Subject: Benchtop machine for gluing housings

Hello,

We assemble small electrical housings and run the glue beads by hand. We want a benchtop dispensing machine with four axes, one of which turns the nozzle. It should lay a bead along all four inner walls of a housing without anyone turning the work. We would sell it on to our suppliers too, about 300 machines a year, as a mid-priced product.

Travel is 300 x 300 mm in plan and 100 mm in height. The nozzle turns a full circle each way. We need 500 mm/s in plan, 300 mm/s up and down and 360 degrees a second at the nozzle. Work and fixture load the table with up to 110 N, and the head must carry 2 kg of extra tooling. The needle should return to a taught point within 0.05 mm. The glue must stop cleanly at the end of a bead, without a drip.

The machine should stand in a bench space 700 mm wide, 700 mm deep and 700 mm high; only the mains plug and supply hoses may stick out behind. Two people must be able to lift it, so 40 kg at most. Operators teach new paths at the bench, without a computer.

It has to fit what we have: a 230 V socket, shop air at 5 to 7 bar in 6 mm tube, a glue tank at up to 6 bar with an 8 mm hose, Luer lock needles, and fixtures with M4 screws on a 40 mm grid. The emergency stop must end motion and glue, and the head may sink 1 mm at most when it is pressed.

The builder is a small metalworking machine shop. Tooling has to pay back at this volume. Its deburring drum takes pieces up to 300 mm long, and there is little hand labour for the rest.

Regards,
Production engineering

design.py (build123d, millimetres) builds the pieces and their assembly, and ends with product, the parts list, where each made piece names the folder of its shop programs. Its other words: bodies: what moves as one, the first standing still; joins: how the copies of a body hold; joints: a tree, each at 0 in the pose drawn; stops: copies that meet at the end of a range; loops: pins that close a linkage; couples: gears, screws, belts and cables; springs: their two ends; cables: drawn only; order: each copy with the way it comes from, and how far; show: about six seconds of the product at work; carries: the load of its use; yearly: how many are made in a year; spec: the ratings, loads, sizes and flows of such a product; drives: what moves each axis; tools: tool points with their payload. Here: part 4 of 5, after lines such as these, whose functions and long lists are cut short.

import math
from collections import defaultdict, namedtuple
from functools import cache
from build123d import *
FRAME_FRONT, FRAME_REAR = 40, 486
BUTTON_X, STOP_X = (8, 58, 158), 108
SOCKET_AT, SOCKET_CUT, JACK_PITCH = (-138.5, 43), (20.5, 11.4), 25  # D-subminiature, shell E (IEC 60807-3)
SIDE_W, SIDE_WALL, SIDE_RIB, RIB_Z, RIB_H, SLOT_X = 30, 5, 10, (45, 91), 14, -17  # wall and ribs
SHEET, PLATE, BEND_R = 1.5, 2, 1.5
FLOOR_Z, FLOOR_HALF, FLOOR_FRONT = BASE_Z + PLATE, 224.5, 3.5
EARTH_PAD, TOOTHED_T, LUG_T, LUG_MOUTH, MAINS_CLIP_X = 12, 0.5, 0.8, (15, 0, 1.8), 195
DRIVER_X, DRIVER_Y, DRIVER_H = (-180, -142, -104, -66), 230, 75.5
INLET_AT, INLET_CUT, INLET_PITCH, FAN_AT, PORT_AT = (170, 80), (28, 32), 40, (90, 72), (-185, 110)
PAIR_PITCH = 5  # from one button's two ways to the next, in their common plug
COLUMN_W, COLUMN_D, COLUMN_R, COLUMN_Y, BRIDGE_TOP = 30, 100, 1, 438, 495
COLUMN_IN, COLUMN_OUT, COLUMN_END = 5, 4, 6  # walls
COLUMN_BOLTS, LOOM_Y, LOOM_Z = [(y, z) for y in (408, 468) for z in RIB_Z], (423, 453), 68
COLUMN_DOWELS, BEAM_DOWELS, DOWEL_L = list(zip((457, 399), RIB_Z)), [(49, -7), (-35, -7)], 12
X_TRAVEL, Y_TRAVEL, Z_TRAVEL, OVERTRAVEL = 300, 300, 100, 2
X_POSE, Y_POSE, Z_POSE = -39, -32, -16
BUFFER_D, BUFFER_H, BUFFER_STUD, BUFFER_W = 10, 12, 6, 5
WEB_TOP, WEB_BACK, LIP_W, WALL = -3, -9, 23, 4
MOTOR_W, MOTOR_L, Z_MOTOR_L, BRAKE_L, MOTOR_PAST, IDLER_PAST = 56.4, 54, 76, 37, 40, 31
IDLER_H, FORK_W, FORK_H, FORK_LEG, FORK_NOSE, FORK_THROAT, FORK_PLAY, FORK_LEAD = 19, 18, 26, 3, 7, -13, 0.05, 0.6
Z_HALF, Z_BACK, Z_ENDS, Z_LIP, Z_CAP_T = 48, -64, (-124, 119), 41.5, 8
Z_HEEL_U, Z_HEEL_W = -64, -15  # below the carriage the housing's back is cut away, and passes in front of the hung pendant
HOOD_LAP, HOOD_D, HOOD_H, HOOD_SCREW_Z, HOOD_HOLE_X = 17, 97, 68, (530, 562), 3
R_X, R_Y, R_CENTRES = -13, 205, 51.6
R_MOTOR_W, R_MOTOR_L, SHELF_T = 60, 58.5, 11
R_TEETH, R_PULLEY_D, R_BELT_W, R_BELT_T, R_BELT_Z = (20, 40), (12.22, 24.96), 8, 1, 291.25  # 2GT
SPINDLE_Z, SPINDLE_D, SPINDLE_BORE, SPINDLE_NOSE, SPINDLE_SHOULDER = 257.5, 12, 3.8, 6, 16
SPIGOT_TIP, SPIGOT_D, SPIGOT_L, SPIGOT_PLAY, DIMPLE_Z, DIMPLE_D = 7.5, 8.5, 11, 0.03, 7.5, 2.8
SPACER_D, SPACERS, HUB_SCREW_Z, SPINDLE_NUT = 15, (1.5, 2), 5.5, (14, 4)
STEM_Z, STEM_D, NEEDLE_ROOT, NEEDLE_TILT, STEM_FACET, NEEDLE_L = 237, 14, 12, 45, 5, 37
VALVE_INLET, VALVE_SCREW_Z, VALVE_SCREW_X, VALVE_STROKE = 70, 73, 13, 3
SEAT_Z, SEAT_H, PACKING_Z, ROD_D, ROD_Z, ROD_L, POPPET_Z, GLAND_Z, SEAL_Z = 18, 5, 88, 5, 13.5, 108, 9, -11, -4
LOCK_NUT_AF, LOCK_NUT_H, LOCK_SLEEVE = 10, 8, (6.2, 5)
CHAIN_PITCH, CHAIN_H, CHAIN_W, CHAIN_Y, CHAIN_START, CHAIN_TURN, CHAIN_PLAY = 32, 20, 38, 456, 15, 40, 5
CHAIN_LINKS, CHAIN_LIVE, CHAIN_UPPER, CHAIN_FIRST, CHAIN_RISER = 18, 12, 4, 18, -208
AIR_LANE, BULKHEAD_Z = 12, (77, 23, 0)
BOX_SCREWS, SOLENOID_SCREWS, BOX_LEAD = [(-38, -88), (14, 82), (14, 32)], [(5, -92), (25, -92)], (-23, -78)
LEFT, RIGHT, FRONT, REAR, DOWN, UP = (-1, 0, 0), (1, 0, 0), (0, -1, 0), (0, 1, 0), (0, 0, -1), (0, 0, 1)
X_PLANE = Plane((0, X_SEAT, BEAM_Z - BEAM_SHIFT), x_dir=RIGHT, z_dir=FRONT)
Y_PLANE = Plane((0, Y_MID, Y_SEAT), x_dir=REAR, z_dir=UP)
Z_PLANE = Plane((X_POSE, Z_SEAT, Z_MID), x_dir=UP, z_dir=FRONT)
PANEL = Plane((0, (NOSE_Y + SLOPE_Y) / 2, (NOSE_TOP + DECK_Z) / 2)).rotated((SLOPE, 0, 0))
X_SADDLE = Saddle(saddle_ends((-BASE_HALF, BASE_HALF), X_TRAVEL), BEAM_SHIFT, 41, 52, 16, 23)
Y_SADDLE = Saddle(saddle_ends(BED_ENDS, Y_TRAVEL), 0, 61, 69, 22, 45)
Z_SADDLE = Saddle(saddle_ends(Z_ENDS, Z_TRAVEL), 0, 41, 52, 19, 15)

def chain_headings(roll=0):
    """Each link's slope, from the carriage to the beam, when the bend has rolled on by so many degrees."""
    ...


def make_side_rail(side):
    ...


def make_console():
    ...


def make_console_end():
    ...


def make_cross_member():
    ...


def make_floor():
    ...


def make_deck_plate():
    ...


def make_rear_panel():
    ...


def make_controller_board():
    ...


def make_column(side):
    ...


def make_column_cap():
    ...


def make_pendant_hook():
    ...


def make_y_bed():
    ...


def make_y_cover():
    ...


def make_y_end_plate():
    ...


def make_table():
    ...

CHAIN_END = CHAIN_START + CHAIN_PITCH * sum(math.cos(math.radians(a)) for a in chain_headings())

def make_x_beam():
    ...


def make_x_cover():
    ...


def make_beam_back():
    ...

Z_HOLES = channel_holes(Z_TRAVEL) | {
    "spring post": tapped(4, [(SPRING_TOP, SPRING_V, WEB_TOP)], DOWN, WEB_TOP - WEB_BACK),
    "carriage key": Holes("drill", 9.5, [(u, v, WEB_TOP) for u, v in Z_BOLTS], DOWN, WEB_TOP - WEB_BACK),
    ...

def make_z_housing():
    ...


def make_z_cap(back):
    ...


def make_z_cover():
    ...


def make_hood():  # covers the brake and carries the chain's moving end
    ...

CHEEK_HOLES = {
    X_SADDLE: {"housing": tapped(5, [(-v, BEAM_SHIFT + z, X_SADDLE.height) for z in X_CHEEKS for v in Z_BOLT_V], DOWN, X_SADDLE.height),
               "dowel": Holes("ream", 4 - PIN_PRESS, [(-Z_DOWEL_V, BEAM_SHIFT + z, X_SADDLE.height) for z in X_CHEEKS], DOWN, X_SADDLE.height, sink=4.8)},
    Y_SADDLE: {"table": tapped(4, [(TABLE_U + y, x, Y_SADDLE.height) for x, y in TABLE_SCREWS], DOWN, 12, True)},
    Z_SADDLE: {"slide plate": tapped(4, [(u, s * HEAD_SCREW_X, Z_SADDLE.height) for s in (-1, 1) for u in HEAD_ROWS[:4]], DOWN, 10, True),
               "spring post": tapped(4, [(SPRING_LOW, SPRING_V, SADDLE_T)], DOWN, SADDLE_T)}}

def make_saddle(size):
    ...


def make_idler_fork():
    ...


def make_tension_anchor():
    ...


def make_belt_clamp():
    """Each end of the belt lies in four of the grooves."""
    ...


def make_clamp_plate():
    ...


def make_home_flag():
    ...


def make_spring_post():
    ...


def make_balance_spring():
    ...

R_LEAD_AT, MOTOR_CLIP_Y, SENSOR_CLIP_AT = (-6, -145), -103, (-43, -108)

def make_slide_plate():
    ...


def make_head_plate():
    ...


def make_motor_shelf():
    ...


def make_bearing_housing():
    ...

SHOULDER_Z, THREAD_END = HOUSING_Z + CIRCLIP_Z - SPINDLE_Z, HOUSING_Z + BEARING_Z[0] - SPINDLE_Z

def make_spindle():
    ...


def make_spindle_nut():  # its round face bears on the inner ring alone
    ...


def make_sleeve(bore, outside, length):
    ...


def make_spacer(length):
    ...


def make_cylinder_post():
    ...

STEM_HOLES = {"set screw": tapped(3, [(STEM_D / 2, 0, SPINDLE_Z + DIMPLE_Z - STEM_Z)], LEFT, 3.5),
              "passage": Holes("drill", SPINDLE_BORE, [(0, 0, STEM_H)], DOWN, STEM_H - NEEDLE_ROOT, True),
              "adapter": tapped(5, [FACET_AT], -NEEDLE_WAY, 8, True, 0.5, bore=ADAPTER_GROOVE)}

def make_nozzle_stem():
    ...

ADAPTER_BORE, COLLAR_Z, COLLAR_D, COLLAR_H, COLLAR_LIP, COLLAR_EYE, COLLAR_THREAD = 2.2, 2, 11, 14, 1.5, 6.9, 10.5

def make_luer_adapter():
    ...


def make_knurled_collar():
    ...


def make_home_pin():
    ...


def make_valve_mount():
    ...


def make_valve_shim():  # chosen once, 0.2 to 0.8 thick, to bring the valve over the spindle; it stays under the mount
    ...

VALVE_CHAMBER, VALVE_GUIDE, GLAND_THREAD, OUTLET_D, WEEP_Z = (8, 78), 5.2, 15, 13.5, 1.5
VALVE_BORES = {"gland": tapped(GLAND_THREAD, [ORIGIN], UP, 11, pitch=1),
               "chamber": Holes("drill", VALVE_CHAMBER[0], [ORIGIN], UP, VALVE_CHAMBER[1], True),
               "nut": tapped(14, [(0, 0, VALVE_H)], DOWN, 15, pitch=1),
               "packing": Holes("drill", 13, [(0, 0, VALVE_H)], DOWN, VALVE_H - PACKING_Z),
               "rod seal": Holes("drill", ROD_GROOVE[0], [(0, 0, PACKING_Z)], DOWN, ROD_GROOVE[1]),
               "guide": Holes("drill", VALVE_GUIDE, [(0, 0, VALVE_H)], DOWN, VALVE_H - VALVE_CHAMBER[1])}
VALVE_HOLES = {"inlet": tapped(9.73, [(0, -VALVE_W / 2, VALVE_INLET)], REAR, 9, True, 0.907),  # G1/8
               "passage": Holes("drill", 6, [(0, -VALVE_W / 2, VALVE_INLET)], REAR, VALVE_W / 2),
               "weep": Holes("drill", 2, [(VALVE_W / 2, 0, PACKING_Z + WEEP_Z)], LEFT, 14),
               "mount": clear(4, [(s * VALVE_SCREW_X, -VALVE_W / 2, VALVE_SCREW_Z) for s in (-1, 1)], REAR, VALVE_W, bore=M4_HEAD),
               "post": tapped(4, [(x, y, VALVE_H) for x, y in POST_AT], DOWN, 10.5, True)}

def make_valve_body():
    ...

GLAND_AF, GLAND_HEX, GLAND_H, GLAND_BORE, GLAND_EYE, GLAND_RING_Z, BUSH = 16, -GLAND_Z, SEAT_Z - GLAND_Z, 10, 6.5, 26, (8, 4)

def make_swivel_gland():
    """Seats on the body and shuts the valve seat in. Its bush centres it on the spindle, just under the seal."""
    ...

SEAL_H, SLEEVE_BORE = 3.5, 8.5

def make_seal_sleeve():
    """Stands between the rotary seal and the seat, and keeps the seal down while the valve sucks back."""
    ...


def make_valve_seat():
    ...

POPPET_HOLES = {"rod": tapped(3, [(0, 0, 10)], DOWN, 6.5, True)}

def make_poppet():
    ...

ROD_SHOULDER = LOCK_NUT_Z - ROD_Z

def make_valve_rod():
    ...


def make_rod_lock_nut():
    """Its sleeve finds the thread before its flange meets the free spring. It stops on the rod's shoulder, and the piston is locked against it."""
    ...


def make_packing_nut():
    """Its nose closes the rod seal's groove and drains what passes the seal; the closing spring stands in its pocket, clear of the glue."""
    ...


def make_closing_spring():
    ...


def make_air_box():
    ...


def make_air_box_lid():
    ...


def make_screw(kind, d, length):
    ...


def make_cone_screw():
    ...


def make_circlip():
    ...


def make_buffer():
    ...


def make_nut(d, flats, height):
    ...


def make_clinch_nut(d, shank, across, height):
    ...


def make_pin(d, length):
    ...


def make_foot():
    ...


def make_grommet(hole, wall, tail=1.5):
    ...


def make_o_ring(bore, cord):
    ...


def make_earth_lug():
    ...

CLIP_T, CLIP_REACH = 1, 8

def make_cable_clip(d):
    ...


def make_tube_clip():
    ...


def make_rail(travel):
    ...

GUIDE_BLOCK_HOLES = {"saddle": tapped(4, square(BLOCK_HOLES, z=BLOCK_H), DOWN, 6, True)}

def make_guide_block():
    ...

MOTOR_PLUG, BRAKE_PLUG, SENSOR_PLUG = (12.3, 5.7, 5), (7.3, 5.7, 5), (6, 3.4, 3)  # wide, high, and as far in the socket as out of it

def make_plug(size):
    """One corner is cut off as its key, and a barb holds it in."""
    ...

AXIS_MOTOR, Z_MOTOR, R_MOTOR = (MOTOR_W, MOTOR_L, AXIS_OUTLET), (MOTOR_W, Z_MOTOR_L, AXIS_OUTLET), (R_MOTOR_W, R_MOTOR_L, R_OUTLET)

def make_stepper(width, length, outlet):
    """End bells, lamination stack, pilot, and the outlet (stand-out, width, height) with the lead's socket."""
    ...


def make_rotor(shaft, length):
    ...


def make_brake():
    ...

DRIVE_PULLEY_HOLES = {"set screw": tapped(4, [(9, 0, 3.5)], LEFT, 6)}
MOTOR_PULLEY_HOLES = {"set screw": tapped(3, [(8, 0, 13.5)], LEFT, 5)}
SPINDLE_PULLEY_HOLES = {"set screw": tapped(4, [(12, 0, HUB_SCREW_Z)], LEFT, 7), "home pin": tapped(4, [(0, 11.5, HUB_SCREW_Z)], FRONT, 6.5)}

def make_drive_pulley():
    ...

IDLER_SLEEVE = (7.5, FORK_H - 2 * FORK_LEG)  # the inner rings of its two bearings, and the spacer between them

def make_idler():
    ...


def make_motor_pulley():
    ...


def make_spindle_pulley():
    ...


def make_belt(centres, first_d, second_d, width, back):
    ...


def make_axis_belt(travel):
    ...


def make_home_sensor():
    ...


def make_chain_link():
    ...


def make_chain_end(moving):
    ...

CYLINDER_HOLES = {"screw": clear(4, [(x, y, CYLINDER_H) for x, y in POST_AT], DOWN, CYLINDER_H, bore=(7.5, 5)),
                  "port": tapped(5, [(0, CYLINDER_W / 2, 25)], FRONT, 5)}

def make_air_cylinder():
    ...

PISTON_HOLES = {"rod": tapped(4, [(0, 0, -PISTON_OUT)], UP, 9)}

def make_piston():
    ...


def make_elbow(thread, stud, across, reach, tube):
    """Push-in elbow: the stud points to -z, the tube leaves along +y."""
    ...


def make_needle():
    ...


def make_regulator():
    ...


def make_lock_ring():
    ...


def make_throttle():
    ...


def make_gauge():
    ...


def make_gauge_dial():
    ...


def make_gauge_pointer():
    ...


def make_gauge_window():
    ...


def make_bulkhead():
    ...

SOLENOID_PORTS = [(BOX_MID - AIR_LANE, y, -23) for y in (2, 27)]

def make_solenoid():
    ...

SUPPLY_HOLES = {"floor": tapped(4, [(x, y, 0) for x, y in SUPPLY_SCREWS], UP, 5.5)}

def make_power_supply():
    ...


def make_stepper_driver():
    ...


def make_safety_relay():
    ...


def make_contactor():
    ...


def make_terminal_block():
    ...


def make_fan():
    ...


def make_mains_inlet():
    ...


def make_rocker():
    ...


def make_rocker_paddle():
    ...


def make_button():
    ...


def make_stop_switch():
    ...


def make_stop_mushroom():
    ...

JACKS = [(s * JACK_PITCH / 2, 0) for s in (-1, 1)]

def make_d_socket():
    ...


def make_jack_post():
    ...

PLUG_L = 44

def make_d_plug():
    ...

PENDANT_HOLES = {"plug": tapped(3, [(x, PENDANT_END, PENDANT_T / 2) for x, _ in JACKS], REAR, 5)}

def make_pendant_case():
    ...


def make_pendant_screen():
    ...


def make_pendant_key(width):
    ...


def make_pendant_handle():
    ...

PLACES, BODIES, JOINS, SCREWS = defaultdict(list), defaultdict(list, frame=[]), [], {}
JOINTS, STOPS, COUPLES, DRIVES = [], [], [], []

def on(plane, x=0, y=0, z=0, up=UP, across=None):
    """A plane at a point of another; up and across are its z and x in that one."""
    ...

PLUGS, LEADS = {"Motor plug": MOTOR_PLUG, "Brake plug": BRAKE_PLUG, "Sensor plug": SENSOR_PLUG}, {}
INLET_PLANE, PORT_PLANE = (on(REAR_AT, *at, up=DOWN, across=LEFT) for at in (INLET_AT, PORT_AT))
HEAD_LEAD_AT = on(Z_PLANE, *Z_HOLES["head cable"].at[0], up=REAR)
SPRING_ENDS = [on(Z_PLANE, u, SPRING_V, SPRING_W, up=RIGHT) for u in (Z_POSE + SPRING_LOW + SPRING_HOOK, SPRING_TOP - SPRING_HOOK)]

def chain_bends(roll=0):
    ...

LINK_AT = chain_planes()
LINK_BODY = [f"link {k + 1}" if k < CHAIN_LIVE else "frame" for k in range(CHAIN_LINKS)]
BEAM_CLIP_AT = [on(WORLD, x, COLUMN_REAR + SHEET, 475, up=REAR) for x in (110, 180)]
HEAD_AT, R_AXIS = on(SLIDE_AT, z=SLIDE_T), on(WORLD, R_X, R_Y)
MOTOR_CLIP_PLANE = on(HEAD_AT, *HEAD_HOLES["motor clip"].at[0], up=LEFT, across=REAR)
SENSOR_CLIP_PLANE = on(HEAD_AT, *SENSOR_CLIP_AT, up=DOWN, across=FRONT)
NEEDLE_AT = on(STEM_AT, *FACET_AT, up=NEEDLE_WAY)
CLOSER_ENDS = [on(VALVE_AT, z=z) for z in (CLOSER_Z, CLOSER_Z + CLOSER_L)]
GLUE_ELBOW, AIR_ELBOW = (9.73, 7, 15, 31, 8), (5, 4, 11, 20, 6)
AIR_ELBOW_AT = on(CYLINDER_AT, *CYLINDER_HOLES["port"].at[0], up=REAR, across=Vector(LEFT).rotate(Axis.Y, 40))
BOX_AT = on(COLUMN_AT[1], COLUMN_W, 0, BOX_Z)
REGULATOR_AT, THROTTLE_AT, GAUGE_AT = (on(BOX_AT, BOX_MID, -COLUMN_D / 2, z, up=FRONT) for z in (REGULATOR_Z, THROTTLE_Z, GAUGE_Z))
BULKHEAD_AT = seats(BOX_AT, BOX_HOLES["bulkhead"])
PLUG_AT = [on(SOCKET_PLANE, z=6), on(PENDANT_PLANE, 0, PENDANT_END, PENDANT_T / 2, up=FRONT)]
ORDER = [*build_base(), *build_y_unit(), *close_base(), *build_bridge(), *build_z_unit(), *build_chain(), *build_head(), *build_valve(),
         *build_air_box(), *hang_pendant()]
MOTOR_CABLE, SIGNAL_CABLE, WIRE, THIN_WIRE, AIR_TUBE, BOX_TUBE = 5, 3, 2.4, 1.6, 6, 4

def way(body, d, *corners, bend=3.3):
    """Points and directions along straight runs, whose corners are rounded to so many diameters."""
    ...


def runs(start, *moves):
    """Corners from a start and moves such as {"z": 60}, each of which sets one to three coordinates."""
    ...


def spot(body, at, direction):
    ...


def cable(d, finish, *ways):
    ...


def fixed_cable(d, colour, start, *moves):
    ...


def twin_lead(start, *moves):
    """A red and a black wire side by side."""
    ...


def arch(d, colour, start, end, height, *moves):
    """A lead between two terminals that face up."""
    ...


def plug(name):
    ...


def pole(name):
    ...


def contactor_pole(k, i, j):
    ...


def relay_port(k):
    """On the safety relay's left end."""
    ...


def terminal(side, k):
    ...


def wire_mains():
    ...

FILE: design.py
def wire_base():
    x, y, z = plug("power")
    arch(WIRE, "red", pole("+3"), (x - 2, y, z), 60)
    arch(WIRE, "black", pole("-3"), (x + 2, y, z), 64)
    arch(WIRE, "red", pole("+2"), contactor_pole(0, 1, -1), 80)
    arch(WIRE, "red", contactor_pole(0, 1, 1), contactor_pole(1, 1, -1), 76)
    arch(WIRE, "red", contactor_pole(1, 1, 1), terminal(1, 4), 90)
    arch(WIRE, "black", pole("-2"), terminal(-1, 4), 88)
    x, y, z = relay_port(1)
    fixed_cable(SIGNAL_CABLE, "grey", plug("relay"), {"z": 74}, {"x": 48, "y": 175, "z": 100}, {"y": y, "z": z}, {"x": x})
    for k, j in ((0, 1), (1, -1)):
        x, y, z = contactor_pole(k, 0, j)
        fixed_cable(SIGNAL_CABLE, "grey", relay_port(2 + k), {"x": 60}, {"x": x, "y": y}, {"z": z})
    top = FLOOR_Z + DRIVER_H
    for k, (axis, x) in enumerate(zip("xzry", DRIVER_X)):
        for side, colour in ((1, "red"), (-1, "black")):
            arch(WIRE, colour, terminal(side, k), (x, DRIVER_Y + 10 - 3 * side, top), 115 - 2.5 * k)
        fixed_cable(SIGNAL_CABLE, "grey", plug(f"{axis} drive"), {"z": 60}, {"x": x, "y": 162, "z": 92}, {"z": 112}, {"y": DRIVER_Y - 30}, {"z": top})
    for k, (name, x) in enumerate(zip(("start", "home", "purge", "stop"), (*BUTTON_X, STOP_X))):
        tab, behind = (on(PANEL, x + (3.5 if name == "stop" else 4), 3 * (name == "stop"), z).origin for z in (-34, -62 - 5 * k))
        start = plug("stop") if name == "stop" else Vector(plug("buttons")) + (PAIR_PITCH * (k - 1), 0, 0)
        cable(SIGNAL_CABLE, "grey plastic", way("frame", SIGNAL_CABLE, *runs(start, {"z": behind.Z}), behind, tab))
    tab, behind = (on(PANEL, STOP_X - 3.5, 0, z).origin for z in (-34, -52))
    cable(SIGNAL_CABLE, "grey plastic", way("frame", SIGNAL_CABLE, *runs(relay_port(0), {"x": 62}, {"y": 150, "z": 80}), behind, tab))
    fixed_cable(SIGNAL_CABLE, "grey", plug("pendant"), {"z": 56}, {"x": SOCKET_AT[0], "y": 28, "z": SOCKET_AT[1]}, {"y": 10})
    port = on(PORT_PLANE, z=-10).origin
    fixed_cable(MOTOR_CABLE, "grey", plug("port"), {"z": 86}, {"x": -203}, {"y": 370}, {"x": port.X, "y": 430, "z": port.Z}, {"y": port.Y})
    twin_lead(plug("fan"), {"z": 52}, {"x": FAN_AT[0] - 28, "y": 170}, {"y": 420}, {"y": 445, "z": 56}, {"y": FRAME_REAR - 15})


def to_beam(start, low, lane, top):
    """Corners from the base through the left column into the beam's bay."""
    return runs(start[0], *start[1:], {"y": low}, {"x": lane}, {"z": 360}, {"y": top[0], "z": 410}, {"z": top[1]})


def motor_run(k, low, top):
    start = [(DRIVER_X[k], DRIVER_Y + 34, FLOOR_Z + DRIVER_H), {"z": 122}, {"y": 302}, {"z": LOOM_Z}]
    return to_beam(start, LOOM_Y[1] + low, -251, top)


def signal_run(name, k, top):
    start = [plug(name), {"z": LOOM_Z + 3.3 * (k - 1.5)}, {"x": -209}]
    return to_beam(start, LOOM_Y[0] + 3.3 * (k - 1.5), -243, top)


def through_chain(d, lane, corners, *moves):
    """From the beam's bay up through the drag chain and down through the hood, then on by the moves."""
    rise = runs(corners[-1], {"x": CHAIN_RISER}, {"z": BRIDGE_TOP + CHAIN_H / 2}, {"x": CHAIN_END - 15})
    links = [point for body, at in zip(LINK_BODY[::-1], LINK_AT[-2::-1]) for point in spot(body, on(at, CHAIN_PITCH / 2, lane).origin, -at.x_dir)]
    dive = runs(on(LINK_AT[0], -CHAIN_PITCH / 2, lane).origin, {"x": X_POSE + HOOD_HOLE_X}, *moves)
    return way("frame", d, *corners, *rise[1:]) + links + way("carriage", d, *dive)


def sensor_tail(plane, lead, depth):
    """Corners from behind a channel's floor to its home sensor's plug."""
    u, v, w = plane.to_local_coords(LEADS[lead])
    return [tuple(on(plane, *corner).origin) for corner in ((u - 10, v, -depth), (u - 10, v, w), (u, v, w))]


def in_clip(place, d):
    return on(place, CLIP_REACH, 0, CLIP_T + d / 2).origin


def as_moves(corners):
    return [dict(zip("xyz", corner)) for corner in corners]


def wire_axes():
    black, grey = "black rubber", "dark grey plastic"
    outlet = [LEADS[f"{axis} motor"] for axis in "xyzr"]
    corners = motor_run(0, 6, (CHAIN_Y + 4, outlet[0].Z))
    cable(MOTOR_CABLE, black, way("frame", MOTOR_CABLE, *corners[:-1], *runs(corners[-1], {"x": -150}, {"x": -80, "y": outlet[0].Y}, {"x": outlet[0].X})))
    cable(MOTOR_CABLE, black, way("frame", MOTOR_CABLE, *runs((DRIVER_X[3], DRIVER_Y + 34, FLOOR_Z + DRIVER_H), {"z": 122}, {"y": 302}, {"z": outlet[1].Z},
                                                             {"y": 340}, {"x": outlet[1].X, "y": 395}, {"y": outlet[1].Y})))
    corners, tail = signal_run("x home", 0, (CHAIN_Y - 6, 445)), sensor_tail(X_PLANE, "x home", 27)
    cable(SIGNAL_CABLE, grey, way("frame", SIGNAL_CABLE, *corners[:-1], *runs(corners[-1], {"x": -150}, {"x": -80, "z": tail[0][2]}), *tail))
    tail = sensor_tail(Y_PLANE, "y home", 33)
    cable(SIGNAL_CABLE, grey, way("frame", SIGNAL_CABLE, *runs(plug("y home"), {"z": tail[0][2]}, {"x": tail[0][0]}), *tail))

    brake = LEADS["brake"]
    cable(MOTOR_CABLE, black, through_chain(MOTOR_CABLE, -8, motor_run(1, -6, (CHAIN_Y - 8, 463)), {"z": outlet[2].Z}, {"x": 3}, {"y": outlet[2].Y},
                                            {"x": outlet[2].X}))
    cable(SIGNAL_CABLE, grey, through_chain(SIGNAL_CABLE, 2, signal_run("brake", 3, (CHAIN_Y + 2, 446)), {"z": brake.Z}, {"x": brake.X}, {"y": brake.Y}))
    tail = sensor_tail(Z_PLANE, "z home", 34)
    cable(SIGNAL_CABLE, grey, through_chain(SIGNAL_CABLE, 5.3, signal_run("z home", 1, (CHAIN_Y + 5.3, 446)), {"z": 567}, {"x": -8},
                                            {"y": tail[0][1]}, {"z": tail[0][2]}, *as_moves(tail)))
    # The head's two leads leave the Z housing's left wall and hang in a loop, in front of the pendant.
    out = HEAD_LEAD_AT.origin
    cable(MOTOR_CABLE, black,
          through_chain(MOTOR_CABLE, -2.6, motor_run(2, 0, (CHAIN_Y - 2.6, 463)), {"z": 560}, {"x": -2}, {"y": out.Y - 2}, {"z": out.Z},
                        {"x": out.X - 15}, {"z": out.Z - 30}),
          spot("carriage", (out.X - 15, out.Y - 2, 420), DOWN), spot("head", (out.X - 14, 310, 325), FRONT),
          *[spot("head", in_clip(MOTOR_CLIP_PLANE, MOTOR_CABLE) + (0, y, 0), FRONT) for y in (4, -4)], spot("head", outlet[3], FRONT))
    hole, sensor, clip = on(HEAD_AT, *R_LEAD_AT).origin, LEADS["r home"], in_clip(SENSOR_CLIP_PLANE, SIGNAL_CABLE)
    cable(SIGNAL_CABLE, grey,
          through_chain(SIGNAL_CABLE, 8.6, signal_run("r home", 2, (CHAIN_Y + 8.6, 446)), {"z": 571}, {"x": -14}, {"y": out.Y + 3}, {"z": out.Z},
                        {"x": out.X - 11}, {"z": out.Z - 30}),
          spot("carriage", (out.X - 11, out.Y + 3, 420), DOWN),
          way("head", SIGNAL_CABLE, *runs((out.X - 9, 315, clip.Z), {"y": clip.Y}, {"x": hole.X - 23}, {"z": hole.Z},
                                          {"x": hole.X, "y": hole.Y + 6}, {"y": sensor.Y}, {"x": sensor.X, "z": sensor.Z})))
    coil = on(BOX_AT, 15, -2, BOX_LEAD[1]).origin
    twin_lead(plug("valve"), {"z": LOOM_Z}, {"x": 55, "y": 175}, {"y": 405}, {"x": 190}, {"x": 212, "y": LOOM_Y[0]}, {"x": 245},
              {"z": 250}, {"y": COLUMN_Y + BOX_LEAD[0], "z": 285}, {"z": coil.Z}, {"x": coil.X}, {"y": coil.Y})


def wire_pendant():
    ends = [on(place, z=PLUG_L) for place in PLUG_AT]
    cable(6, "#e09a28 plastic", spot("frame", ends[0].origin, FRONT), spot("frame", (-133, -76, 24), (0.25, -0.3, -1)), spot("frame", (-100, -88, 3), RIGHT),
          spot("frame", (10, 0, 3), (1, 0.7, 0)), spot("frame", (72, 40, 3), (1, 0.7, 0)), spot("frame", (80, 170, 3), (-1, 1, 0)),
          spot("frame", (-210, 365, 3), (-1, 0.2, 0)), spot("pendant", on(ends[1], z=50).origin, -ends[1].z_dir), spot("pendant", ends[1].origin, -ends[1].z_dir))


def lay_tubes():
    supply, tank, valve = (on(at, z=-18).origin for at in BULKHEAD_AT)
    feed, work = (on(BOX_AT, *p).origin for p in SOLENOID_PORTS[::-1])
    gauge, throttle = on(GAUGE_AT, z=-35).origin, on(THROTTLE_AT, -AIR_LANE, 0, -27).origin
    fixed_cable(BOX_TUBE, "blue", on(REGULATOR_AT, AIR_LANE, 27, -40).origin, {"y": supply.Y})
    fixed_cable(BOX_TUBE, "blue", on(REGULATOR_AT, AIR_LANE, -27, -40).origin, {"y": tank.Y})
    fixed_cable(BOX_TUBE, "blue", on(REGULATOR_AT, z=-50).origin, {"y": 455}, {"z": gauge.Z}, {"y": gauge.Y})
    fixed_cable(BOX_TUBE, "blue", on(REGULATOR_AT, -AIR_LANE, 27, -40).origin, {"y": feed.Y}, {"z": feed.Z})
    fixed_cable(BOX_TUBE, "blue", work, {"z": throttle.Z}, {"y": throttle.Y})
    fixed_cable(BOX_TUBE, "blue", on(THROTTLE_AT, AIR_LANE, 0, -27).origin, {"y": valve.Y})
    # The pale tube arcs from the cylinder over the chain, follows its rear side down to the beam, and ends at the air box.
    mouth, union, lane = on(AIR_ELBOW_AT, 0, AIR_ELBOW[3], 4 + AIR_ELBOW[2] / 2), on(BULKHEAD_AT[2], z=15).origin, CHAIN_W / 2 + 4
    back = on(BEAM_CLIP_AT[0], z=CLIP_T + AIR_TUBE / 2).origin
    tied = [point for k in range(CHAIN_UPPER + 1, CHAIN_LIVE) for point in spot(LINK_BODY[k], on(LINK_AT[k], CHAIN_PITCH / 2, lane).origin, LINK_AT[k].x_dir)]
    cable(AIR_TUBE, "#e4e4e4 plastic", spot("head", mouth.origin, mouth.y_dir), spot("head", (28, 280, 540), (0.45, 0.8, 0.45)),
          spot("carriage", (109, 410, 610), (0.5, 0.8, 0.3)), spot(LINK_BODY[CHAIN_UPPER - 1], (146, 466, 617), (0.7, 0.65, -0.15)), tied,
          way("frame", AIR_TUBE, *runs(on(LINK_AT[CHAIN_LIVE], CHAIN_PITCH / 2, lane).origin, {"x": -25}, {"y": 530, "z": back.Z}, {"x": 30},
                                       {"x": 90, "y": back.Y}, {"x": 200}, {"x": 260, "y": 530}, {"x": union.X}, {"z": union.Z}, {"y": union.Y}), bend=4))


wire_mains()
wire_base()
wire_axes()
wire_pendant()
lay_tubes()


# ---------------------------------------------------------------- the work cycle
def traverse(roll):
    """The carriage's place, and the chain's shape, when its bend has rolled on by so many degrees."""
    x = CHAIN_END - CHAIN_START - CHAIN_PITCH * sum(math.cos(math.radians(a)) for a in chain_headings(roll))
    bends = {f"chain {k + 1}": now - drawn for k, (now, drawn) in enumerate(zip(chain_bends(roll), chain_bends())) if k not in (0, CHAIN_UPPER + 1)}
    return {"x": x, **bends}


# Lift, bring the work in, run a bead round its four walls with the needle facing each, and bring it out again.
# The head comes down at 100 mm/s at most.
SHOW = [{"move": move, "seconds": seconds} for move, seconds in (
    ({"z": 55, "y": 130, **traverse(0)}, 0.9), ({"y": 82, "r": -90, **traverse(-40)}, 0.6), ({"z": -25}, 1.3), ({"valve": VALVE_STROKE}, 0.1),
    (traverse(0), 0.35), (traverse(40), 0.35), ({"r": 0}, 0.3), ({"y": -18}, 0.55), ({"r": 90}, 0.3),
    (traverse(0), 0.35), (traverse(-40), 0.35), ({"r": 180}, 0.3), ({"y": 82}, 0.55), ({"valve": 0}, 0.1),
    ({"z": 30}, 0.4), ({"y": 0, "z": 0, "r": 0, **traverse(0)}, 0.8))]

# ---------------------------------------------------------------- parts list
def thread(d, pitch, z0, z1, male=True, at=(0, 0)):
    return {"male": male, "d": d, "pitch": pitch, "from": [*at, z0], "to": [*at, z1]}


def threads(table, *names):
    return [{"male": False, "d": row.d, "pitch": row.pitch, "from": list(p), "to": list(Vector(p) + Vector(row.along) * row.depth)}
            for name, row in table.items() if row.kind == "tap" and (name in names or not names) for p in row.at]


def made(material, finish, *names, **more):
    return {name: {"folder": name.lower().replace(" ", "_"), "material": material, "finish": finish, **more} for name in names}


def bought(name, material, finish, grams, **more):
    return {"bought": name, "material": material, "finish": finish, "grams": grams, **more}


PROFILE, BAR, STEEL, STAINLESS = "aluminium 6063-T6", "aluminium 6061-T6", "steel DC01", "stainless steel 303"
WHITE, SATIN, BRIGHT, BLACK, ORANGE = "#d9d9d6 paint", "aluminium", "stainless steel", "black plastic", "#e07a30 plastic"
GUIDE = "linear guide EGH15CA, rail and two sealed blocks"
STEPPER = "stepper motor NEMA 23, 57 x 54, 1.2 N m, 3 A, 24 V"
BRAKE_STEPPER = "stepper motor NEMA 23, 57 x 76, 1.9 N m, 3 A, with power-off brake 24 V 4 W 1.5 N m"
R_STEPPER = "stepper motor 60 x 58, 1 N m, 2 A, 24 V"
IDLER = "toothed idler pulley HTD 3M, 20 teeth, with two ball bearings, bore 5"
CYLINDER = "compact air cylinder, 20 bore, 5 stroke, single-acting"
CHAIN = "drag chain 15 x 30 R48 with strain-relief end brackets"
GAUGE = "panel pressure gauge 40, 1 MPa"
PENDANT = "teach pendant 24 V 2 W, RS232"
STOP = "emergency stop switch 16 mm, latching, three break contacts"
ROCKER = "rocker switch KCD4, two-pole, 250 V 16 A"

PIECES = {
    **made(PROFILE, WHITE, "Left side rail", "Right side rail", "Console", "Left column", "Right column", "X beam", "X cover", "Y cover", "Z cover"),
    **made(PROFILE, WHITE, "Z housing", threads=threads(Z_HOLES, "spring post")),
    **made(PROFILE, SATIN, "Y bed"),
    **made(BAR, SATIN, "Cross member", "X saddle", "Y saddle", "Table", "Z cap", "Z foot cap", "Slide plate", "Head plate", "Idler fork", "Tension anchor",
           "Belt clamp", "Motor shelf", "Bearing housing", "Valve mount", "Cylinder post"),
    **made(BAR, SATIN, "Z saddle", threads=threads(CHEEK_HOLES[Z_SADDLE], "spring post")),
    **made(BAR, "#3f3f7c anodised aluminium", "Valve body", threads=threads(VALVE_BORES | VALVE_HOLES)),
    **made("aluminium 5052-H32", WHITE, "Column cap", "Pendant hook"),
    **made(STEEL, WHITE, "Rear panel", "Beam back", "Hood", "Air box", "Air box lid"),
    **made(STEEL, "#cfd0d0 paint", "Deck plate"),
    **made("galvanised steel DX51D", "zinc steel", "Floor", "Home flag", "Clamp plate"),
    **made("stainless steel 304", BRIGHT, "Y end plate", "Console end", "Valve shim"),
    **made("spring steel", "blackened steel", "Balance spring", "Closing spring"),
    **made("FR4", "green", "Controller board"),
    **made("PTFE", "white plastic", "Valve seat"),
    **made(STAINLESS, BRIGHT, "Lower spacer", "Upper spacer", "Seal sleeve"),
    **made(STAINLESS, BRIGHT, "Spring post", threads=[thread(4, 0.7, -1.5, -6)]),
    **made(STAINLESS, BRIGHT, "Home pin", threads=[thread(4, 0.7, -1.5, -5)]),
    **made(STAINLESS, BRIGHT, "Spindle", threads=[thread(SPINDLE_D, 1, THREAD_END, SPIGOT_L)]),
    **made(STAINLESS, BRIGHT, "Spindle nut", threads=[thread(SPINDLE_D, 1, 0, SPINDLE_NUT[1], False)]),
    **made(STAINLESS, BRIGHT, "Nozzle stem", threads=threads(STEM_HOLES)),
    **made(STAINLESS, BRIGHT, "Luer adapter", threads=[thread(5, 0.5, -1.5, -7), thread(9, 0.75, 0, 11)]),
    **made(STAINLESS, BRIGHT, "Knurled collar", threads=[thread(9, 0.75, 0, COLLAR_THREAD, False)]),
    **made(STAINLESS, BRIGHT, "Swivel gland", threads=[thread(GLAND_THREAD, 1, 13, 20)]),
    **made(STAINLESS, BRIGHT, "Packing nut", threads=[thread(14, 1, 15.5, 3.5)]),
    **made(STAINLESS, BRIGHT, "Poppet", threads=threads(POPPET_HOLES)),
    **made(STAINLESS, BRIGHT, "Valve rod", threads=[thread(3, 0.5, 4, 0), thread(4, 0.7, ROD_SHOULDER + 1.5, ROD_L)]),
    **made(STAINLESS, BRIGHT, "Rod lock nut", threads=[thread(4, 0.7, 0, LOCK_NUT_H, False)]),
    "Long rail": bought(GUIDE, "steel", "steel", 538),
    "Short rail": bought(GUIDE, "steel", "steel", 288),
    "Guide block": bought(GUIDE, "steel", "steel", 150, threads=threads(GUIDE_BLOCK_HOLES)),
    "Axis motor": bought(STEPPER, "steel", "black paint", 520),
    "Axis rotor": bought(STEPPER, "steel", "steel", 190),
    "Z motor": bought(BRAKE_STEPPER, "steel", "black paint", 750),
    "Z rotor": bought(BRAKE_STEPPER, "steel", "steel", 300),
    "Z brake": bought(BRAKE_STEPPER, "steel", "black paint", 330),
    "R motor": bought(R_STEPPER, "steel", "#1c1e28 paint", 600),
    "R rotor": bought(R_STEPPER, "steel", "steel", 190),
    "Drive pulley": bought("timing pulley HTD 3M, 20 teeth, bore 8", "aluminium", SATIN, 15, threads=threads(DRIVE_PULLEY_HOLES)),
    "Motor pulley": bought("timing pulley 2GT, 20 teeth, bore 8", "aluminium", SATIN, 5, threads=threads(MOTOR_PULLEY_HOLES)),
    "Spindle pulley": bought("timing pulley 2GT, 40 teeth, bore 12", "aluminium", SATIN, 19, threads=threads(SPINDLE_PULLEY_HOLES)),
    "Long belt": bought("timing belt HTD 3M x 15, steel cord, open, 795 long", "rubber", "black rubber", 32),
    "Short belt": bought("timing belt HTD 3M x 15, steel cord, open, 396 long", "rubber", "black rubber", 16),
    "R belt": bought("timing belt 164-2GT x 8", "rubber", "black rubber", 2),
    "Idler": bought(IDLER, "aluminium", SATIN, 13), "Idler sleeve": bought(IDLER, "steel", "steel", 4),
    "Spindle bearing inner ring": {"bought": "BEARING 6901"}, "Spindle bearing outer ring": {"bought": "BEARING 6901"},
    "Idler axle": {"bought": "ISO2338 5x26"}, "Dowel": {"bought": "ISO2338 4x12"}, "Column dowel": {"bought": "ISO2338 6x12"},
    "Circlip": bought("circlip DIN 472, 24 x 1.2", "spring steel", "blackened steel", 1.3, flexible=True),
    "Bearing screw": bought("nylon-tipped set screw M4 x 4", "steel", "blackened steel", 0.2, threads=[thread(4, 0.7, 0, -4)]),
    "Stem screw": bought("cone-point set screw M3 x 4, DIN 914", "stainless steel", BRIGHT, 0.1, threads=[thread(3, 0.5, 0, -3)]),
    "Buffer": bought("polyurethane stud buffer 10 x 12, M4 x 6, 85 Shore A", "TPU", "black rubber", 2, threads=[thread(4, 0.7, 0, -BUFFER_STUD)]),
    "Motor plug": bought("keyed plug JST XH, 4 ways, 3 A", "PA6", "white plastic", 0.5),
    "Brake plug": bought("keyed plug JST XH, 2 ways, 3 A", "PA6", "white plastic", 0.3),
    "Sensor plug": bought("keyed plug, 3 ways at 1.5 pitch, 1 A", "PA6", BLACK, 0.1),
    "Foot": bought("rubber foot 44 x 20 with steel washer", "rubber", "black rubber", 25),
    "Small grommet": bought("rubber grommet for a 16 hole", "rubber", "black rubber", 1),
    "Loom grommet": bought("rubber grommet for a 22 hole", "rubber", "black rubber", 2),
    "Riser grommet": bought("rubber grommet for a 26 hole", "rubber", "black rubber", 2),
    "Motor cable clip": bought("cable clamp, P-clip for 5", "PA6", BLACK, 0.4),
    "Mains clip": bought("cable clamp, P-clip for 5", "PA6", BLACK, 0.4),
    "Sensor cable clip": bought("cable clamp, P-clip for 3", "PA6", BLACK, 0.3),
    "Tube clip": bought("self-adhesive clip for 6 tube", "PA6", BLACK, 0.3),
    "Large grommet": bought("rubber grommet for a 30 hole", "rubber", "black rubber", 2),
    "Chain link": bought(CHAIN, "PA6", "#2c2c2e plastic", 8),
    "Chain fixed end": bought(CHAIN, "PA6", "#2c2c2e plastic", 8),
    "Chain moving end": bought(CHAIN, "PA6", "#2c2c2e plastic", 8),
    "Air cylinder": bought(CYLINDER, "aluminium", SATIN, 95, threads=threads(CYLINDER_HOLES)),
    "Piston": bought(CYLINDER, "steel", "chrome", 20, threads=threads(PISTON_HOLES)),
    **{f"{name} O-ring": {"bought": f"ORING {size}", "material": "rubber FKM"}
       for name, size in (("Rod", "5x2"), ("Outlet", "11.5x1"), ("Stem", "5.8x1"), ("Adapter", "4x1"))},
    "Guide bush": bought("polymer plain bearing bush 6 x 8 x 4", "acetal (POM)", "light grey plastic", 0.1),
    "Rotary seal": bought("spring-loaded PTFE rotary shaft seal 6 x 10 x 3.5", "PTFE", "white plastic", 0.4),
    "Glue elbow": bought("push-in elbow G1/8 for 8 tube, with its gasket", "PBT", BLACK, 16, threads=[thread(9.73, 0.907, 0, -7)]),
    "Air elbow": bought("push-in elbow M5 for 6 tube, with its gasket", "PBT", "light grey plastic", 6, threads=[thread(5, 0.8, 0, -4)]),
    "Needle": bought("tapered dispensing needle, Luer lock", "PP", "#1050e0 plastic", 0.3),
    "Regulator": bought("miniature air regulator, M30 x 1.5 neck, with push-in fittings", "zinc", BLACK, 230, threads=[thread(30, 1.5, -SHEET, 9)]),
    "Lock ring": bought("regulator ring nut M30 x 1.5", "PA6", "#a02038 plastic", 4, threads=[thread(30, 1.5, 0, 7, False)]),
    "Throttle": bought("one-way panel throttle valve for 4 tube, free on exhaust", "brass", "chrome", 45, threads=[thread(12, 1, -SHEET, 7)]),
    "Bulkhead union": bought("push-in bulkhead union, 6 to 4 tube", "brass", "chrome", 20, threads=[thread(12, 1, 0, -12)]),
    "Panel nut": bought("panel nut M12 x 1", "brass", "chrome", 2, threads=[thread(12, 1, 0, 3, False)]),
    "Gauge": bought(GAUGE, "steel", "chrome", 60, threads=[thread(40, 1, 0, -24)]),
    "Gauge dial": bought(GAUGE, "aluminium", "white paint", 3),
    "Gauge pointer": bought(GAUGE, "aluminium", "black paint", 0.1),
    "Gauge window": bought(GAUGE, "PC", "clear", 2),
    "Gauge nut": bought("gauge ring nut M40 x 1", "PA6", BLACK, 3, threads=[thread(40, 1, 0, 5, False)]),
    "Solenoid valve": bought("3/2 solenoid air valve 24 V 3 W with silencer", "aluminium", SATIN, 170),
    "Home sensor": bought("slotted optical sensor 24 V, NPN, 5 slot", "PBT", BLACK, 4),
    "Power supply": bought("enclosed power supply LRS-350-24, 230 V to 24 V 350 W", "aluminium", SATIN, 760, threads=threads(SUPPLY_HOLES)),
    "Stepper driver": bought("microstepping driver DM542E, 24 V 4.2 A", "aluminium", "black paint", 230),
    "Safety relay": bought("safety relay 24 V 2.4 W, two channels, instant and delayed contacts, with screw lugs", "PA6", BLACK, 200),
    "Contactor": bought("contactor 24 V DC 20 A, coil 24 V 1.9 W, with mirror contact", "PA6", BLACK, 230),
    "Terminal block": bought("distribution terminal block, 2 x 5 ways, 25 A", "PA6", BLACK, 50),
    "Fan": bought("fan 60 x 15, 24 V 2 W", "PBT", BLACK, 40), "Fan nut": {"bought": "ISO4032 M4"},
    "Mains inlet": bought("mains inlet IEC C14 with fuse 4 A and filter, 250 V", "PA6", BLACK, 60),
    "Rocker switch": bought(ROCKER, "PA6", BLACK, 12),
    "Rocker paddle": bought(ROCKER, "PC", "#a81820 plastic", 2),
    "Push button": bought("metal push button switch 19 mm, 24 V", "stainless steel", BRIGHT, 22, threads=[thread(19, 1, 0, -15)]),
    "Button nut": bought("panel nut M19 x 1", "brass", "chrome", 3, threads=[thread(19, 1, 0, 3, False)]),
    "Stop switch": bought(STOP, "PA6", "#e0a060 plastic", 12, threads=[thread(16, 1, 0, -13)]),
    "Stop mushroom": bought(STOP, "PA6", "#d02838 plastic", 6),
    "Stop nut": bought("panel nut M16 x 1", "brass", "chrome", 2, threads=[thread(16, 1, 0, 3, False)]),
    "D socket": bought("D-sub socket DE-9", "steel", "zinc steel", 7),
    "Port socket": bought("D-sub socket DE-15", "steel", "zinc steel", 7),
    "Jack post": bought("D-sub jack post M3", "brass", "chrome", 1, threads=[thread(3, 0.5, 0, -5), thread(3, 0.5, 5, 0.8, False)]),
    "Jack nut": bought("D-sub jack post nut M3, 4.75 across flats", "brass", "chrome", 0.2, threads=[thread(3, 0.5, 0, 2, False)]),
    "D plug": bought("moulded D-sub plug DE-9 with thumb screws", "PVC", ORANGE, 22, threads=[thread(3, 0.5, 0, -3, at=at) for at in JACKS]),
    "Pendant case": bought(PENDANT, "ABS", "#1c1d20 plastic", 340, threads=threads(PENDANT_HOLES)),
    "Pendant handle": bought(PENDANT, "ABS", ORANGE, 5),
    "Pendant screen": bought(PENDANT, "glass", "#303032 plastic", 25),
    "Pendant key": bought(PENDANT, "ABS", "#c4ccd2 plastic", 0.4),
    "Pendant enter key": bought(PENDANT, "ABS", "#c4ccd2 plastic", 0.6),
    "Earth stud": {"bought": "STUD M4x12"}, "Earth nut": {"bought": "ISO4032 M4"}, "Earth lug": bought("ring terminal M4", "copper", "zinc steel", 0.8),
    "Toothed washer": bought("toothed lock washer M4", "steel", "zinc steel", 0.2),
    "Standoff": {"bought": "STANDOFF M3x10"}, **{f"Clinch nut M{d}": {"bought": f"CLINCH M{d}"} for d in (3, 4, 5)},
    **SCREWS}

if __name__ == "__main__":
    assembly = Compound(children=[
        PLACES["Left side rail"][0] * make_side_rail(-1),  # Left side rail-1
        PLACES["Right side rail"][0] * make_side_rail(1),  # Right side rail-1
        PLACES["Console"][0] * make_console(),  # Console-1
        PLACES["Left column"][0] * make_column(-1),  # Left column-1
        PLACES["Right column"][0] * make_column(1),  # Right column-1
        PLACES["X beam"][0] * make_x_beam(),  # X beam-1
        PLACES["X cover"][0] * make_x_cover(),  # X cover-1
        PLACES["Y cover"][0] * make_y_cover(),  # Y cover-1
        PLACES["Z housing"][0] * make_z_housing(),  # Z housing-1
        PLACES["Y bed"][0] * make_y_bed(),  # Y bed-1
        *[place * make_cross_member() for place in PLACES["Cross member"]],  # Cross member
        PLACES["X saddle"][0] * make_saddle(X_SADDLE),  # X saddle-1
        PLACES["Y saddle"][0] * make_saddle(Y_SADDLE),  # Y saddle-1
        PLACES["Table"][0] * make_table(),  # Table-1
        PLACES["Z cap"][0] * make_z_cap(Z_BACK),  # Z cap-1
        PLACES["Z foot cap"][0] * make_z_cap(Z_HEEL_W),  # Z foot cap-1
        PLACES["Slide plate"][0] * make_slide_plate(),  # Slide plate-1
        PLACES["Head plate"][0] * make_head_plate(),  # Head plate-1
        *[place * make_idler_fork() for place in PLACES["Idler fork"]],  # Idler fork
        *[place * make_tension_anchor() for place in PLACES["Tension anchor"]],  # Tension anchor
        *[place * make_belt_clamp() for place in PLACES["Belt clamp"]],  # Belt clamp
        PLACES["Motor shelf"][0] * make_motor_shelf(),  # Motor shelf-1
        PLACES["Bearing housing"][0] * make_bearing_housing(),  # Bearing housing-1
        PLACES["Valve mount"][0] * make_valve_mount(),  # Valve mount-1
        *[place * make_cylinder_post() for place in PLACES["Cylinder post"]],  # Cylinder post
        PLACES["Z saddle"][0] * make_saddle(Z_SADDLE),  # Z saddle-1
        PLACES["Valve body"][0] * make_valve_body(),  # Valve body-1
        PLACES["Z cover"][0] * make_z_cover(),  # Z cover-1
        *[place * make_column_cap() for place in PLACES["Column cap"]],  # Column cap
        PLACES["Pendant hook"][0] * make_pendant_hook(),  # Pendant hook-1
        PLACES["Rear panel"][0] * make_rear_panel(),  # Rear panel-1
        PLACES["Beam back"][0] * make_beam_back(),  # Beam back-1
        PLACES["Hood"][0] * make_hood(),  # Hood-1
        PLACES["Air box"][0] * make_air_box(),  # Air box-1
        PLACES["Air box lid"][0] * make_air_box_lid(),  # Air box lid-1
        *[place * make_deck_plate() for place in PLACES["Deck plate"]],  # Deck plate
        PLACES["Floor"][0] * make_floor(),  # Floor-1
        *[place * make_home_flag() for place in PLACES["Home flag"]],  # Home flag
        *[place * make_clamp_plate() for place in PLACES["Clamp plate"]],  # Clamp plate
        *[place * make_y_end_plate() for place in PLACES["Y end plate"]],  # Y end plate
        *[place * make_console_end() for place in PLACES["Console end"]],  # Console end
        PLACES["Valve shim"][0] * make_valve_shim(),  # Valve shim-1
        PLACES["Balance spring"][0] * make_balance_spring(),  # Balance spring-1
        PLACES["Closing spring"][0] * make_closing_spring(),  # Closing spring-1
        PLACES["Controller board"][0] * make_controller_board(),  # Controller board-1
        PLACES["Valve seat"][0] * make_valve_seat(),  # Valve seat-1
        PLACES["Lower spacer"][0] * make_spacer(SPACERS[0]),  # Lower spacer-1
        PLACES["Upper spacer"][0] * make_spacer(SPACERS[1]),  # Upper spacer-1
        PLACES["Seal sleeve"][0] * make_seal_sleeve(),  # Seal sleeve-1
        *[place * make_spring_post() for place in PLACES["Spring post"]],  # Spring post
        PLACES["Home pin"][0] * make_home_pin(),  # Home pin-1
        PLACES["Spindle"][0] * make_spindle(),  # Spindle-1
        PLACES["Spindle nut"][0] * make_spindle_nut(),  # Spindle nut-1
        PLACES["Nozzle stem"][0] * make_nozzle_stem(),  # Nozzle stem-1
        PLACES["Luer adapter"][0] * make_luer_adapter(),  # Luer adapter-1
        PLACES["Knurled collar"][0] * make_knurled_collar(),  # Knurled collar-1
        PLACES["Swivel gland"][0] * make_swivel_gland(),  # Swivel gland-1
        PLACES["Packing nut"][0] * make_packing_nut(),  # Packing nut-1
        PLACES["Poppet"][0] * make_poppet(),  # Poppet-1
        PLACES["Valve rod"][0] * make_valve_rod(),  # Valve rod-1
        PLACES["Rod lock nut"][0] * make_rod_lock_nut(),  # Rod lock nut-1
        *[place * make_rail(X_TRAVEL) for place in PLACES["Long rail"]],  # Long rail
        PLACES["Short rail"][0] * make_rail(Z_TRAVEL),  # Short rail-1
        *[place * make_guide_block() for place in PLACES["Guide block"]],  # Guide block
        *[place * make_stepper(*AXIS_MOTOR) for place in PLACES["Axis motor"]],  # Axis motor
        *[place * make_rotor(24, MOTOR_L) for place in PLACES["Axis rotor"]],  # Axis rotor
        PLACES["Z motor"][0] * make_stepper(*Z_MOTOR),  # Z motor-1
        PLACES["Z rotor"][0] * make_rotor(24, Z_MOTOR_L),  # Z rotor-1
        PLACES["Z brake"][0] * make_brake(),  # Z brake-1
        PLACES["R motor"][0] * make_stepper(*R_MOTOR),  # R motor-1
        PLACES["R rotor"][0] * make_rotor(21, R_MOTOR_L),  # R rotor-1
        *[place * make_drive_pulley() for place in PLACES["Drive pulley"]],  # Drive pulley
        PLACES["Motor pulley"][0] * make_motor_pulley(),  # Motor pulley-1
        PLACES["Spindle pulley"][0] * make_spindle_pulley(),  # Spindle pulley-1
        *[place * make_axis_belt(X_TRAVEL) for place in PLACES["Long belt"]],  # Long belt
        PLACES["Short belt"][0] * make_axis_belt(Z_TRAVEL),  # Short belt-1
        PLACES["R belt"][0] * make_belt(R_CENTRES, *R_PULLEY_D, R_BELT_W, R_BELT_T),  # R belt-1
        *[place * make_idler() for place in PLACES["Idler"]],  # Idler
        *[place * make_sleeve(5, *IDLER_SLEEVE) for place in PLACES["Idler sleeve"]],  # Idler sleeve
        *[place * make_sleeve(12, 15.8, 6) for place in PLACES["Spindle bearing inner ring"]],  # Spindle bearing inner ring
        *[place * make_sleeve(16, 24, 6) for place in PLACES["Spindle bearing outer ring"]],  # Spindle bearing outer ring
        *[place * make_pin(5, FORK_H) for place in PLACES["Idler axle"]],  # Idler axle
        *[place * make_pin(4, DOWEL_L) for place in PLACES["Dowel"]],  # Dowel
        *[place * make_pin(6, DOWEL_L) for place in PLACES["Column dowel"]],  # Column dowel
        PLACES["Circlip"][0] * make_circlip(),  # Circlip-1
        *[place * make_screw("Set", 4, 4) for place in PLACES["Bearing screw"]],  # Bearing screw
        PLACES["Stem screw"][0] * make_cone_screw(),  # Stem screw-1
        *[place * make_buffer() for place in PLACES["Buffer"]],  # Buffer
        *[place * make_plug(MOTOR_PLUG) for place in PLACES["Motor plug"]],  # Motor plug
        PLACES["Brake plug"][0] * make_plug(BRAKE_PLUG),  # Brake plug-1
        *[place * make_plug(SENSOR_PLUG) for place in PLACES["Sensor plug"]],  # Sensor plug
        *[place * make_foot() for place in PLACES["Foot"]],  # Foot
        *[place * make_grommet(16, WALL) for place in PLACES["Small grommet"]],  # Small grommet
        *[place * make_grommet(22, SIDE_WALL, COLUMN_IN + 1) for place in PLACES["Loom grommet"]],  # Loom grommet
        PLACES["Riser grommet"][0] * make_grommet(26, WALL),  # Riser grommet-1
        PLACES["Motor cable clip"][0] * make_cable_clip(MOTOR_CABLE),  # Motor cable clip-1
        *[place * make_cable_clip(MOTOR_CABLE) for place in PLACES["Mains clip"]],  # Mains clip
        PLACES["Sensor cable clip"][0] * make_cable_clip(SIGNAL_CABLE),  # Sensor cable clip-1
        *[place * make_tube_clip() for place in PLACES["Tube clip"]],  # Tube clip
        PLACES["Large grommet"][0] * make_grommet(30, SHEET),  # Large grommet-1
        *[place * make_chain_link() for place in PLACES["Chain link"]],  # Chain link
        PLACES["Chain fixed end"][0] * make_chain_end(False),  # Chain fixed end-1
        PLACES["Chain moving end"][0] * make_chain_end(True),  # Chain moving end-1
        PLACES["Air cylinder"][0] * make_air_cylinder(),  # Air cylinder-1
        PLACES["Piston"][0] * make_piston(),  # Piston-1
        PLACES["Rod O-ring"][0] * make_o_ring(ROD_D, 2),  # Rod O-ring-1
        PLACES["Stem O-ring"][0] * make_o_ring(5.8, 1),  # Stem O-ring-1
        PLACES["Adapter O-ring"][0] * make_o_ring(4, 1),  # Adapter O-ring-1
        *[place * make_o_ring(11.5, 1) for place in PLACES["Outlet O-ring"]],  # Outlet O-ring
        PLACES["Guide bush"][0] * make_sleeve(SPINDLE_NOSE + 0.06, *BUSH),  # Guide bush-1
        PLACES["Rotary seal"][0] * make_sleeve(SPINDLE_NOSE, GLAND_BORE, SEAL_H),  # Rotary seal-1
        PLACES["Glue elbow"][0] * make_elbow(*GLUE_ELBOW),  # Glue elbow-1
        PLACES["Air elbow"][0] * make_elbow(*AIR_ELBOW),  # Air elbow-1
        PLACES["Needle"][0] * make_needle(),  # Needle-1
        PLACES["Regulator"][0] * make_regulator(),  # Regulator-1
        PLACES["Lock ring"][0] * make_lock_ring(),  # Lock ring-1
        PLACES["Throttle"][0] * make_throttle(),  # Throttle-1
        *[place * make_bulkhead() for place in PLACES["Bulkhead union"]],  # Bulkhead union
        *[place * make_nut(12, 15, 3) for place in PLACES["Panel nut"]],  # Panel nut
        PLACES["Gauge"][0] * make_gauge(),  # Gauge-1
        PLACES["Gauge dial"][0] * make_gauge_dial(),  # Gauge dial-1
        PLACES["Gauge pointer"][0] * make_gauge_pointer(),  # Gauge pointer-1
        PLACES["Gauge window"][0] * make_gauge_window(),  # Gauge window-1
        PLACES["Gauge nut"][0] * make_sleeve(40, 47, 5),  # Gauge nut-1
        PLACES["Solenoid valve"][0] * make_solenoid(),  # Solenoid valve-1
        *[place * make_home_sensor() for place in PLACES["Home sensor"]],  # Home sensor
        PLACES["Power supply"][0] * make_power_supply(),  # Power supply-1
        *[place * make_stepper_driver() for place in PLACES["Stepper driver"]],  # Stepper driver
        PLACES["Safety relay"][0] * make_safety_relay(),  # Safety relay-1
        *[place * make_contactor() for place in PLACES["Contactor"]],  # Contactor
        PLACES["Terminal block"][0] * make_terminal_block(),  # Terminal block-1
        PLACES["Fan"][0] * make_fan(),  # Fan-1
        *[place * make_nut(4, 7, 3.2) for place in PLACES["Fan nut"]],  # Fan nut
        PLACES["Mains inlet"][0] * make_mains_inlet(),  # Mains inlet-1
        PLACES["Rocker switch"][0] * make_rocker(),  # Rocker switch-1
        PLACES["Rocker paddle"][0] * make_rocker_paddle(),  # Rocker paddle-1
        *[place * make_button() for place in PLACES["Push button"]],  # Push button
        *[place * make_nut(19, 22, 3) for place in PLACES["Button nut"]],  # Button nut
        PLACES["Stop switch"][0] * make_stop_switch(),  # Stop switch-1
        PLACES["Stop mushroom"][0] * make_stop_mushroom(),  # Stop mushroom-1
        PLACES["Stop nut"][0] * make_nut(16, 19, 3),  # Stop nut-1
        PLACES["D socket"][0] * make_d_socket(),  # D socket-1
        PLACES["Port socket"][0] * make_d_socket(),  # Port socket-1
        *[place * make_jack_post() for place in PLACES["Jack post"]],  # Jack post
        *[place * make_nut(3, 4.75, 2) for place in PLACES["Jack nut"]],  # Jack nut
        *[place * make_d_plug() for place in PLACES["D plug"]],  # D plug
        PLACES["Pendant case"][0] * make_pendant_case(),  # Pendant case-1
        PLACES["Pendant handle"][0] * make_pendant_handle(),  # Pendant handle-1
        PLACES["Pendant screen"][0] * make_pendant_screen(),  # Pendant screen-1
        *[place * make_pendant_key(12.5) for place in PLACES["Pendant key"]],  # Pendant key
        PLACES["Pendant enter key"][0] * make_pendant_key(20),  # Pendant enter key-1
        *[place * make_pin(4, 12) for place in PLACES["Earth stud"]],  # Earth stud
        *[place * make_nut(4, 7, 3.2) for place in PLACES["Earth nut"]],  # Earth nut
        *[place * make_earth_lug() for place in PLACES["Earth lug"]],  # Earth lug
        *[place * make_sleeve(4.3, 8, TOOTHED_T) for place in PLACES["Toothed washer"]],  # Toothed washer
        *[place * make_sleeve(3, 4.2, 10) for place in PLACES["Standoff"]],  # Standoff
        *[place * make_clinch_nut(3, 4.2, 6.3, 1.5) for place in PLACES["Clinch nut M3"]],  # Clinch nut M3
        *[place * make_clinch_nut(4, 5.4, 7.9, 2) for place in PLACES["Clinch nut M4"]],  # Clinch nut M4
        *[place * make_clinch_nut(5, 6.4, 8.7, 2) for place in PLACES["Clinch nut M5"]],  # Clinch nut M5
        *[place * make_screw("Button", 3, 5) for place in PLACES["Button screw M3x5"]],  # Button screw M3x5
        *[place * make_screw("Button", 3, 6) for place in PLACES["Button screw M3x6"]],  # Button screw M3x6
        *[place * make_screw("Button", 3, 8) for place in PLACES["Button screw M3x8"]],  # Button screw M3x8
        *[place * make_screw("Button", 3, 10) for place in PLACES["Button screw M3x10"]],  # Button screw M3x10
        *[place * make_screw("Button", 3, 16) for place in PLACES["Button screw M3x16"]],  # Button screw M3x16
        *[place * make_screw("Button", 4, 5) for place in PLACES["Button screw M4x5"]],  # Button screw M4x5
        *[place * make_screw("Button", 4, 6) for place in PLACES["Button screw M4x6"]],  # Button screw M4x6
        *[place * make_screw("Button", 4, 8) for place in PLACES["Button screw M4x8"]],  # Button screw M4x8
        *[place * make_screw("Button", 4, 10) for place in PLACES["Button screw M4x10"]],  # Button screw M4x10
        *[place * make_screw("Button", 4, 12) for place in PLACES["Button screw M4x12"]],  # Button screw M4x12
        *[place * make_screw("Button", 4, 25) for place in PLACES["Button screw M4x25"]],  # Button screw M4x25
        *[place * make_screw("Button", 5, 16) for place in PLACES["Button screw M5x16"]],  # Button screw M5x16
        *[place * make_screw("Cap", 3, 25) for place in PLACES["Cap screw M3x25"]],  # Cap screw M3x25
        *[place * make_screw("Cap", 4, 10) for place in PLACES["Cap screw M4x10"]],  # Cap screw M4x10
        *[place * make_screw("Cap", 4, 12) for place in PLACES["Cap screw M4x12"]],  # Cap screw M4x12
        *[place * make_screw("Cap", 4, 14) for place in PLACES["Cap screw M4x14"]],  # Cap screw M4x14
        *[place * make_screw("Cap", 4, 16) for place in PLACES["Cap screw M4x16"]],  # Cap screw M4x16
        *[place * make_screw("Cap", 4, 20) for place in PLACES["Cap screw M4x20"]],  # Cap screw M4x20
        *[place * make_screw("Cap", 4, 45) for place in PLACES["Cap screw M4x45"]],  # Cap screw M4x45
        *[place * make_screw("Cap", 4, 55) for place in PLACES["Cap screw M4x55"]],  # Cap screw M4x55
        *[place * make_screw("Cap", 5, 16) for place in PLACES["Cap screw M5x16"]],  # Cap screw M5x16
        *[place * make_screw("Cap", 6, 16) for place in PLACES["Cap screw M6x16"]],  # Cap screw M6x16
        *[place * make_screw("Countersunk", 5, 16) for place in PLACES["Countersunk screw M5x16"]],  # Countersunk screw M5x16
        *[place * make_screw("Hexagon", 4, 20) for place in PLACES["Hexagon screw M4x20"]],  # Hexagon screw M4x20
        *[place * make_screw("Pan", 3, 8) for place in PLACES["Pan screw M3x8"]],  # Pan screw M3x8
        *[place * make_screw("Pan", 4, 10) for place in PLACES["Pan screw M4x10"]],  # Pan screw M4x10
        PLACES["Set screw M3x4"][0] * make_screw("Set", 3, 4),  # Set screw M3x4-1
        *[place * make_screw("Set", 4, 5) for place in PLACES["Set screw M4x5"]],  # Set screw M4x5
        PLACES["Set screw M4x6"][0] * make_screw("Set", 4, 6),  # Set screw M4x6-1
    ])

product = {
    "name": "Four-axis benchtop glue dispenser",
    "yearly": 300,
    "pieces": PIECES,
    "bodies": dict(BODIES),
    "joins": JOINS,
    "joints": JOINTS,
    "stops": STOPS,
    "loops": [{"between": [LINK_BODY[0], "carriage"], "at": list(LINK_AT[0].origin), "axis": REAR}],
    "couples": COUPLES,
    "drives": DRIVES,
    "springs": [{"copy": "Balance spring-1", "from": ["head", list(SPRING_ENDS[0].origin)], "to": ["carriage", list(SPRING_ENDS[1].origin)]},
                {"copy": "Closing spring-1", "from": ["head", list(CLOSER_ENDS[0].origin)], "to": ["valve rod", list(CLOSER_ENDS[1].origin)]}],
    "tools": [{"on": "Nozzle stem-1", "at": list(on(NEEDLE_AT, z=NEEDLE_L).origin), "payload_kg": 2}],  # the head plate's rated load, taken at the needle
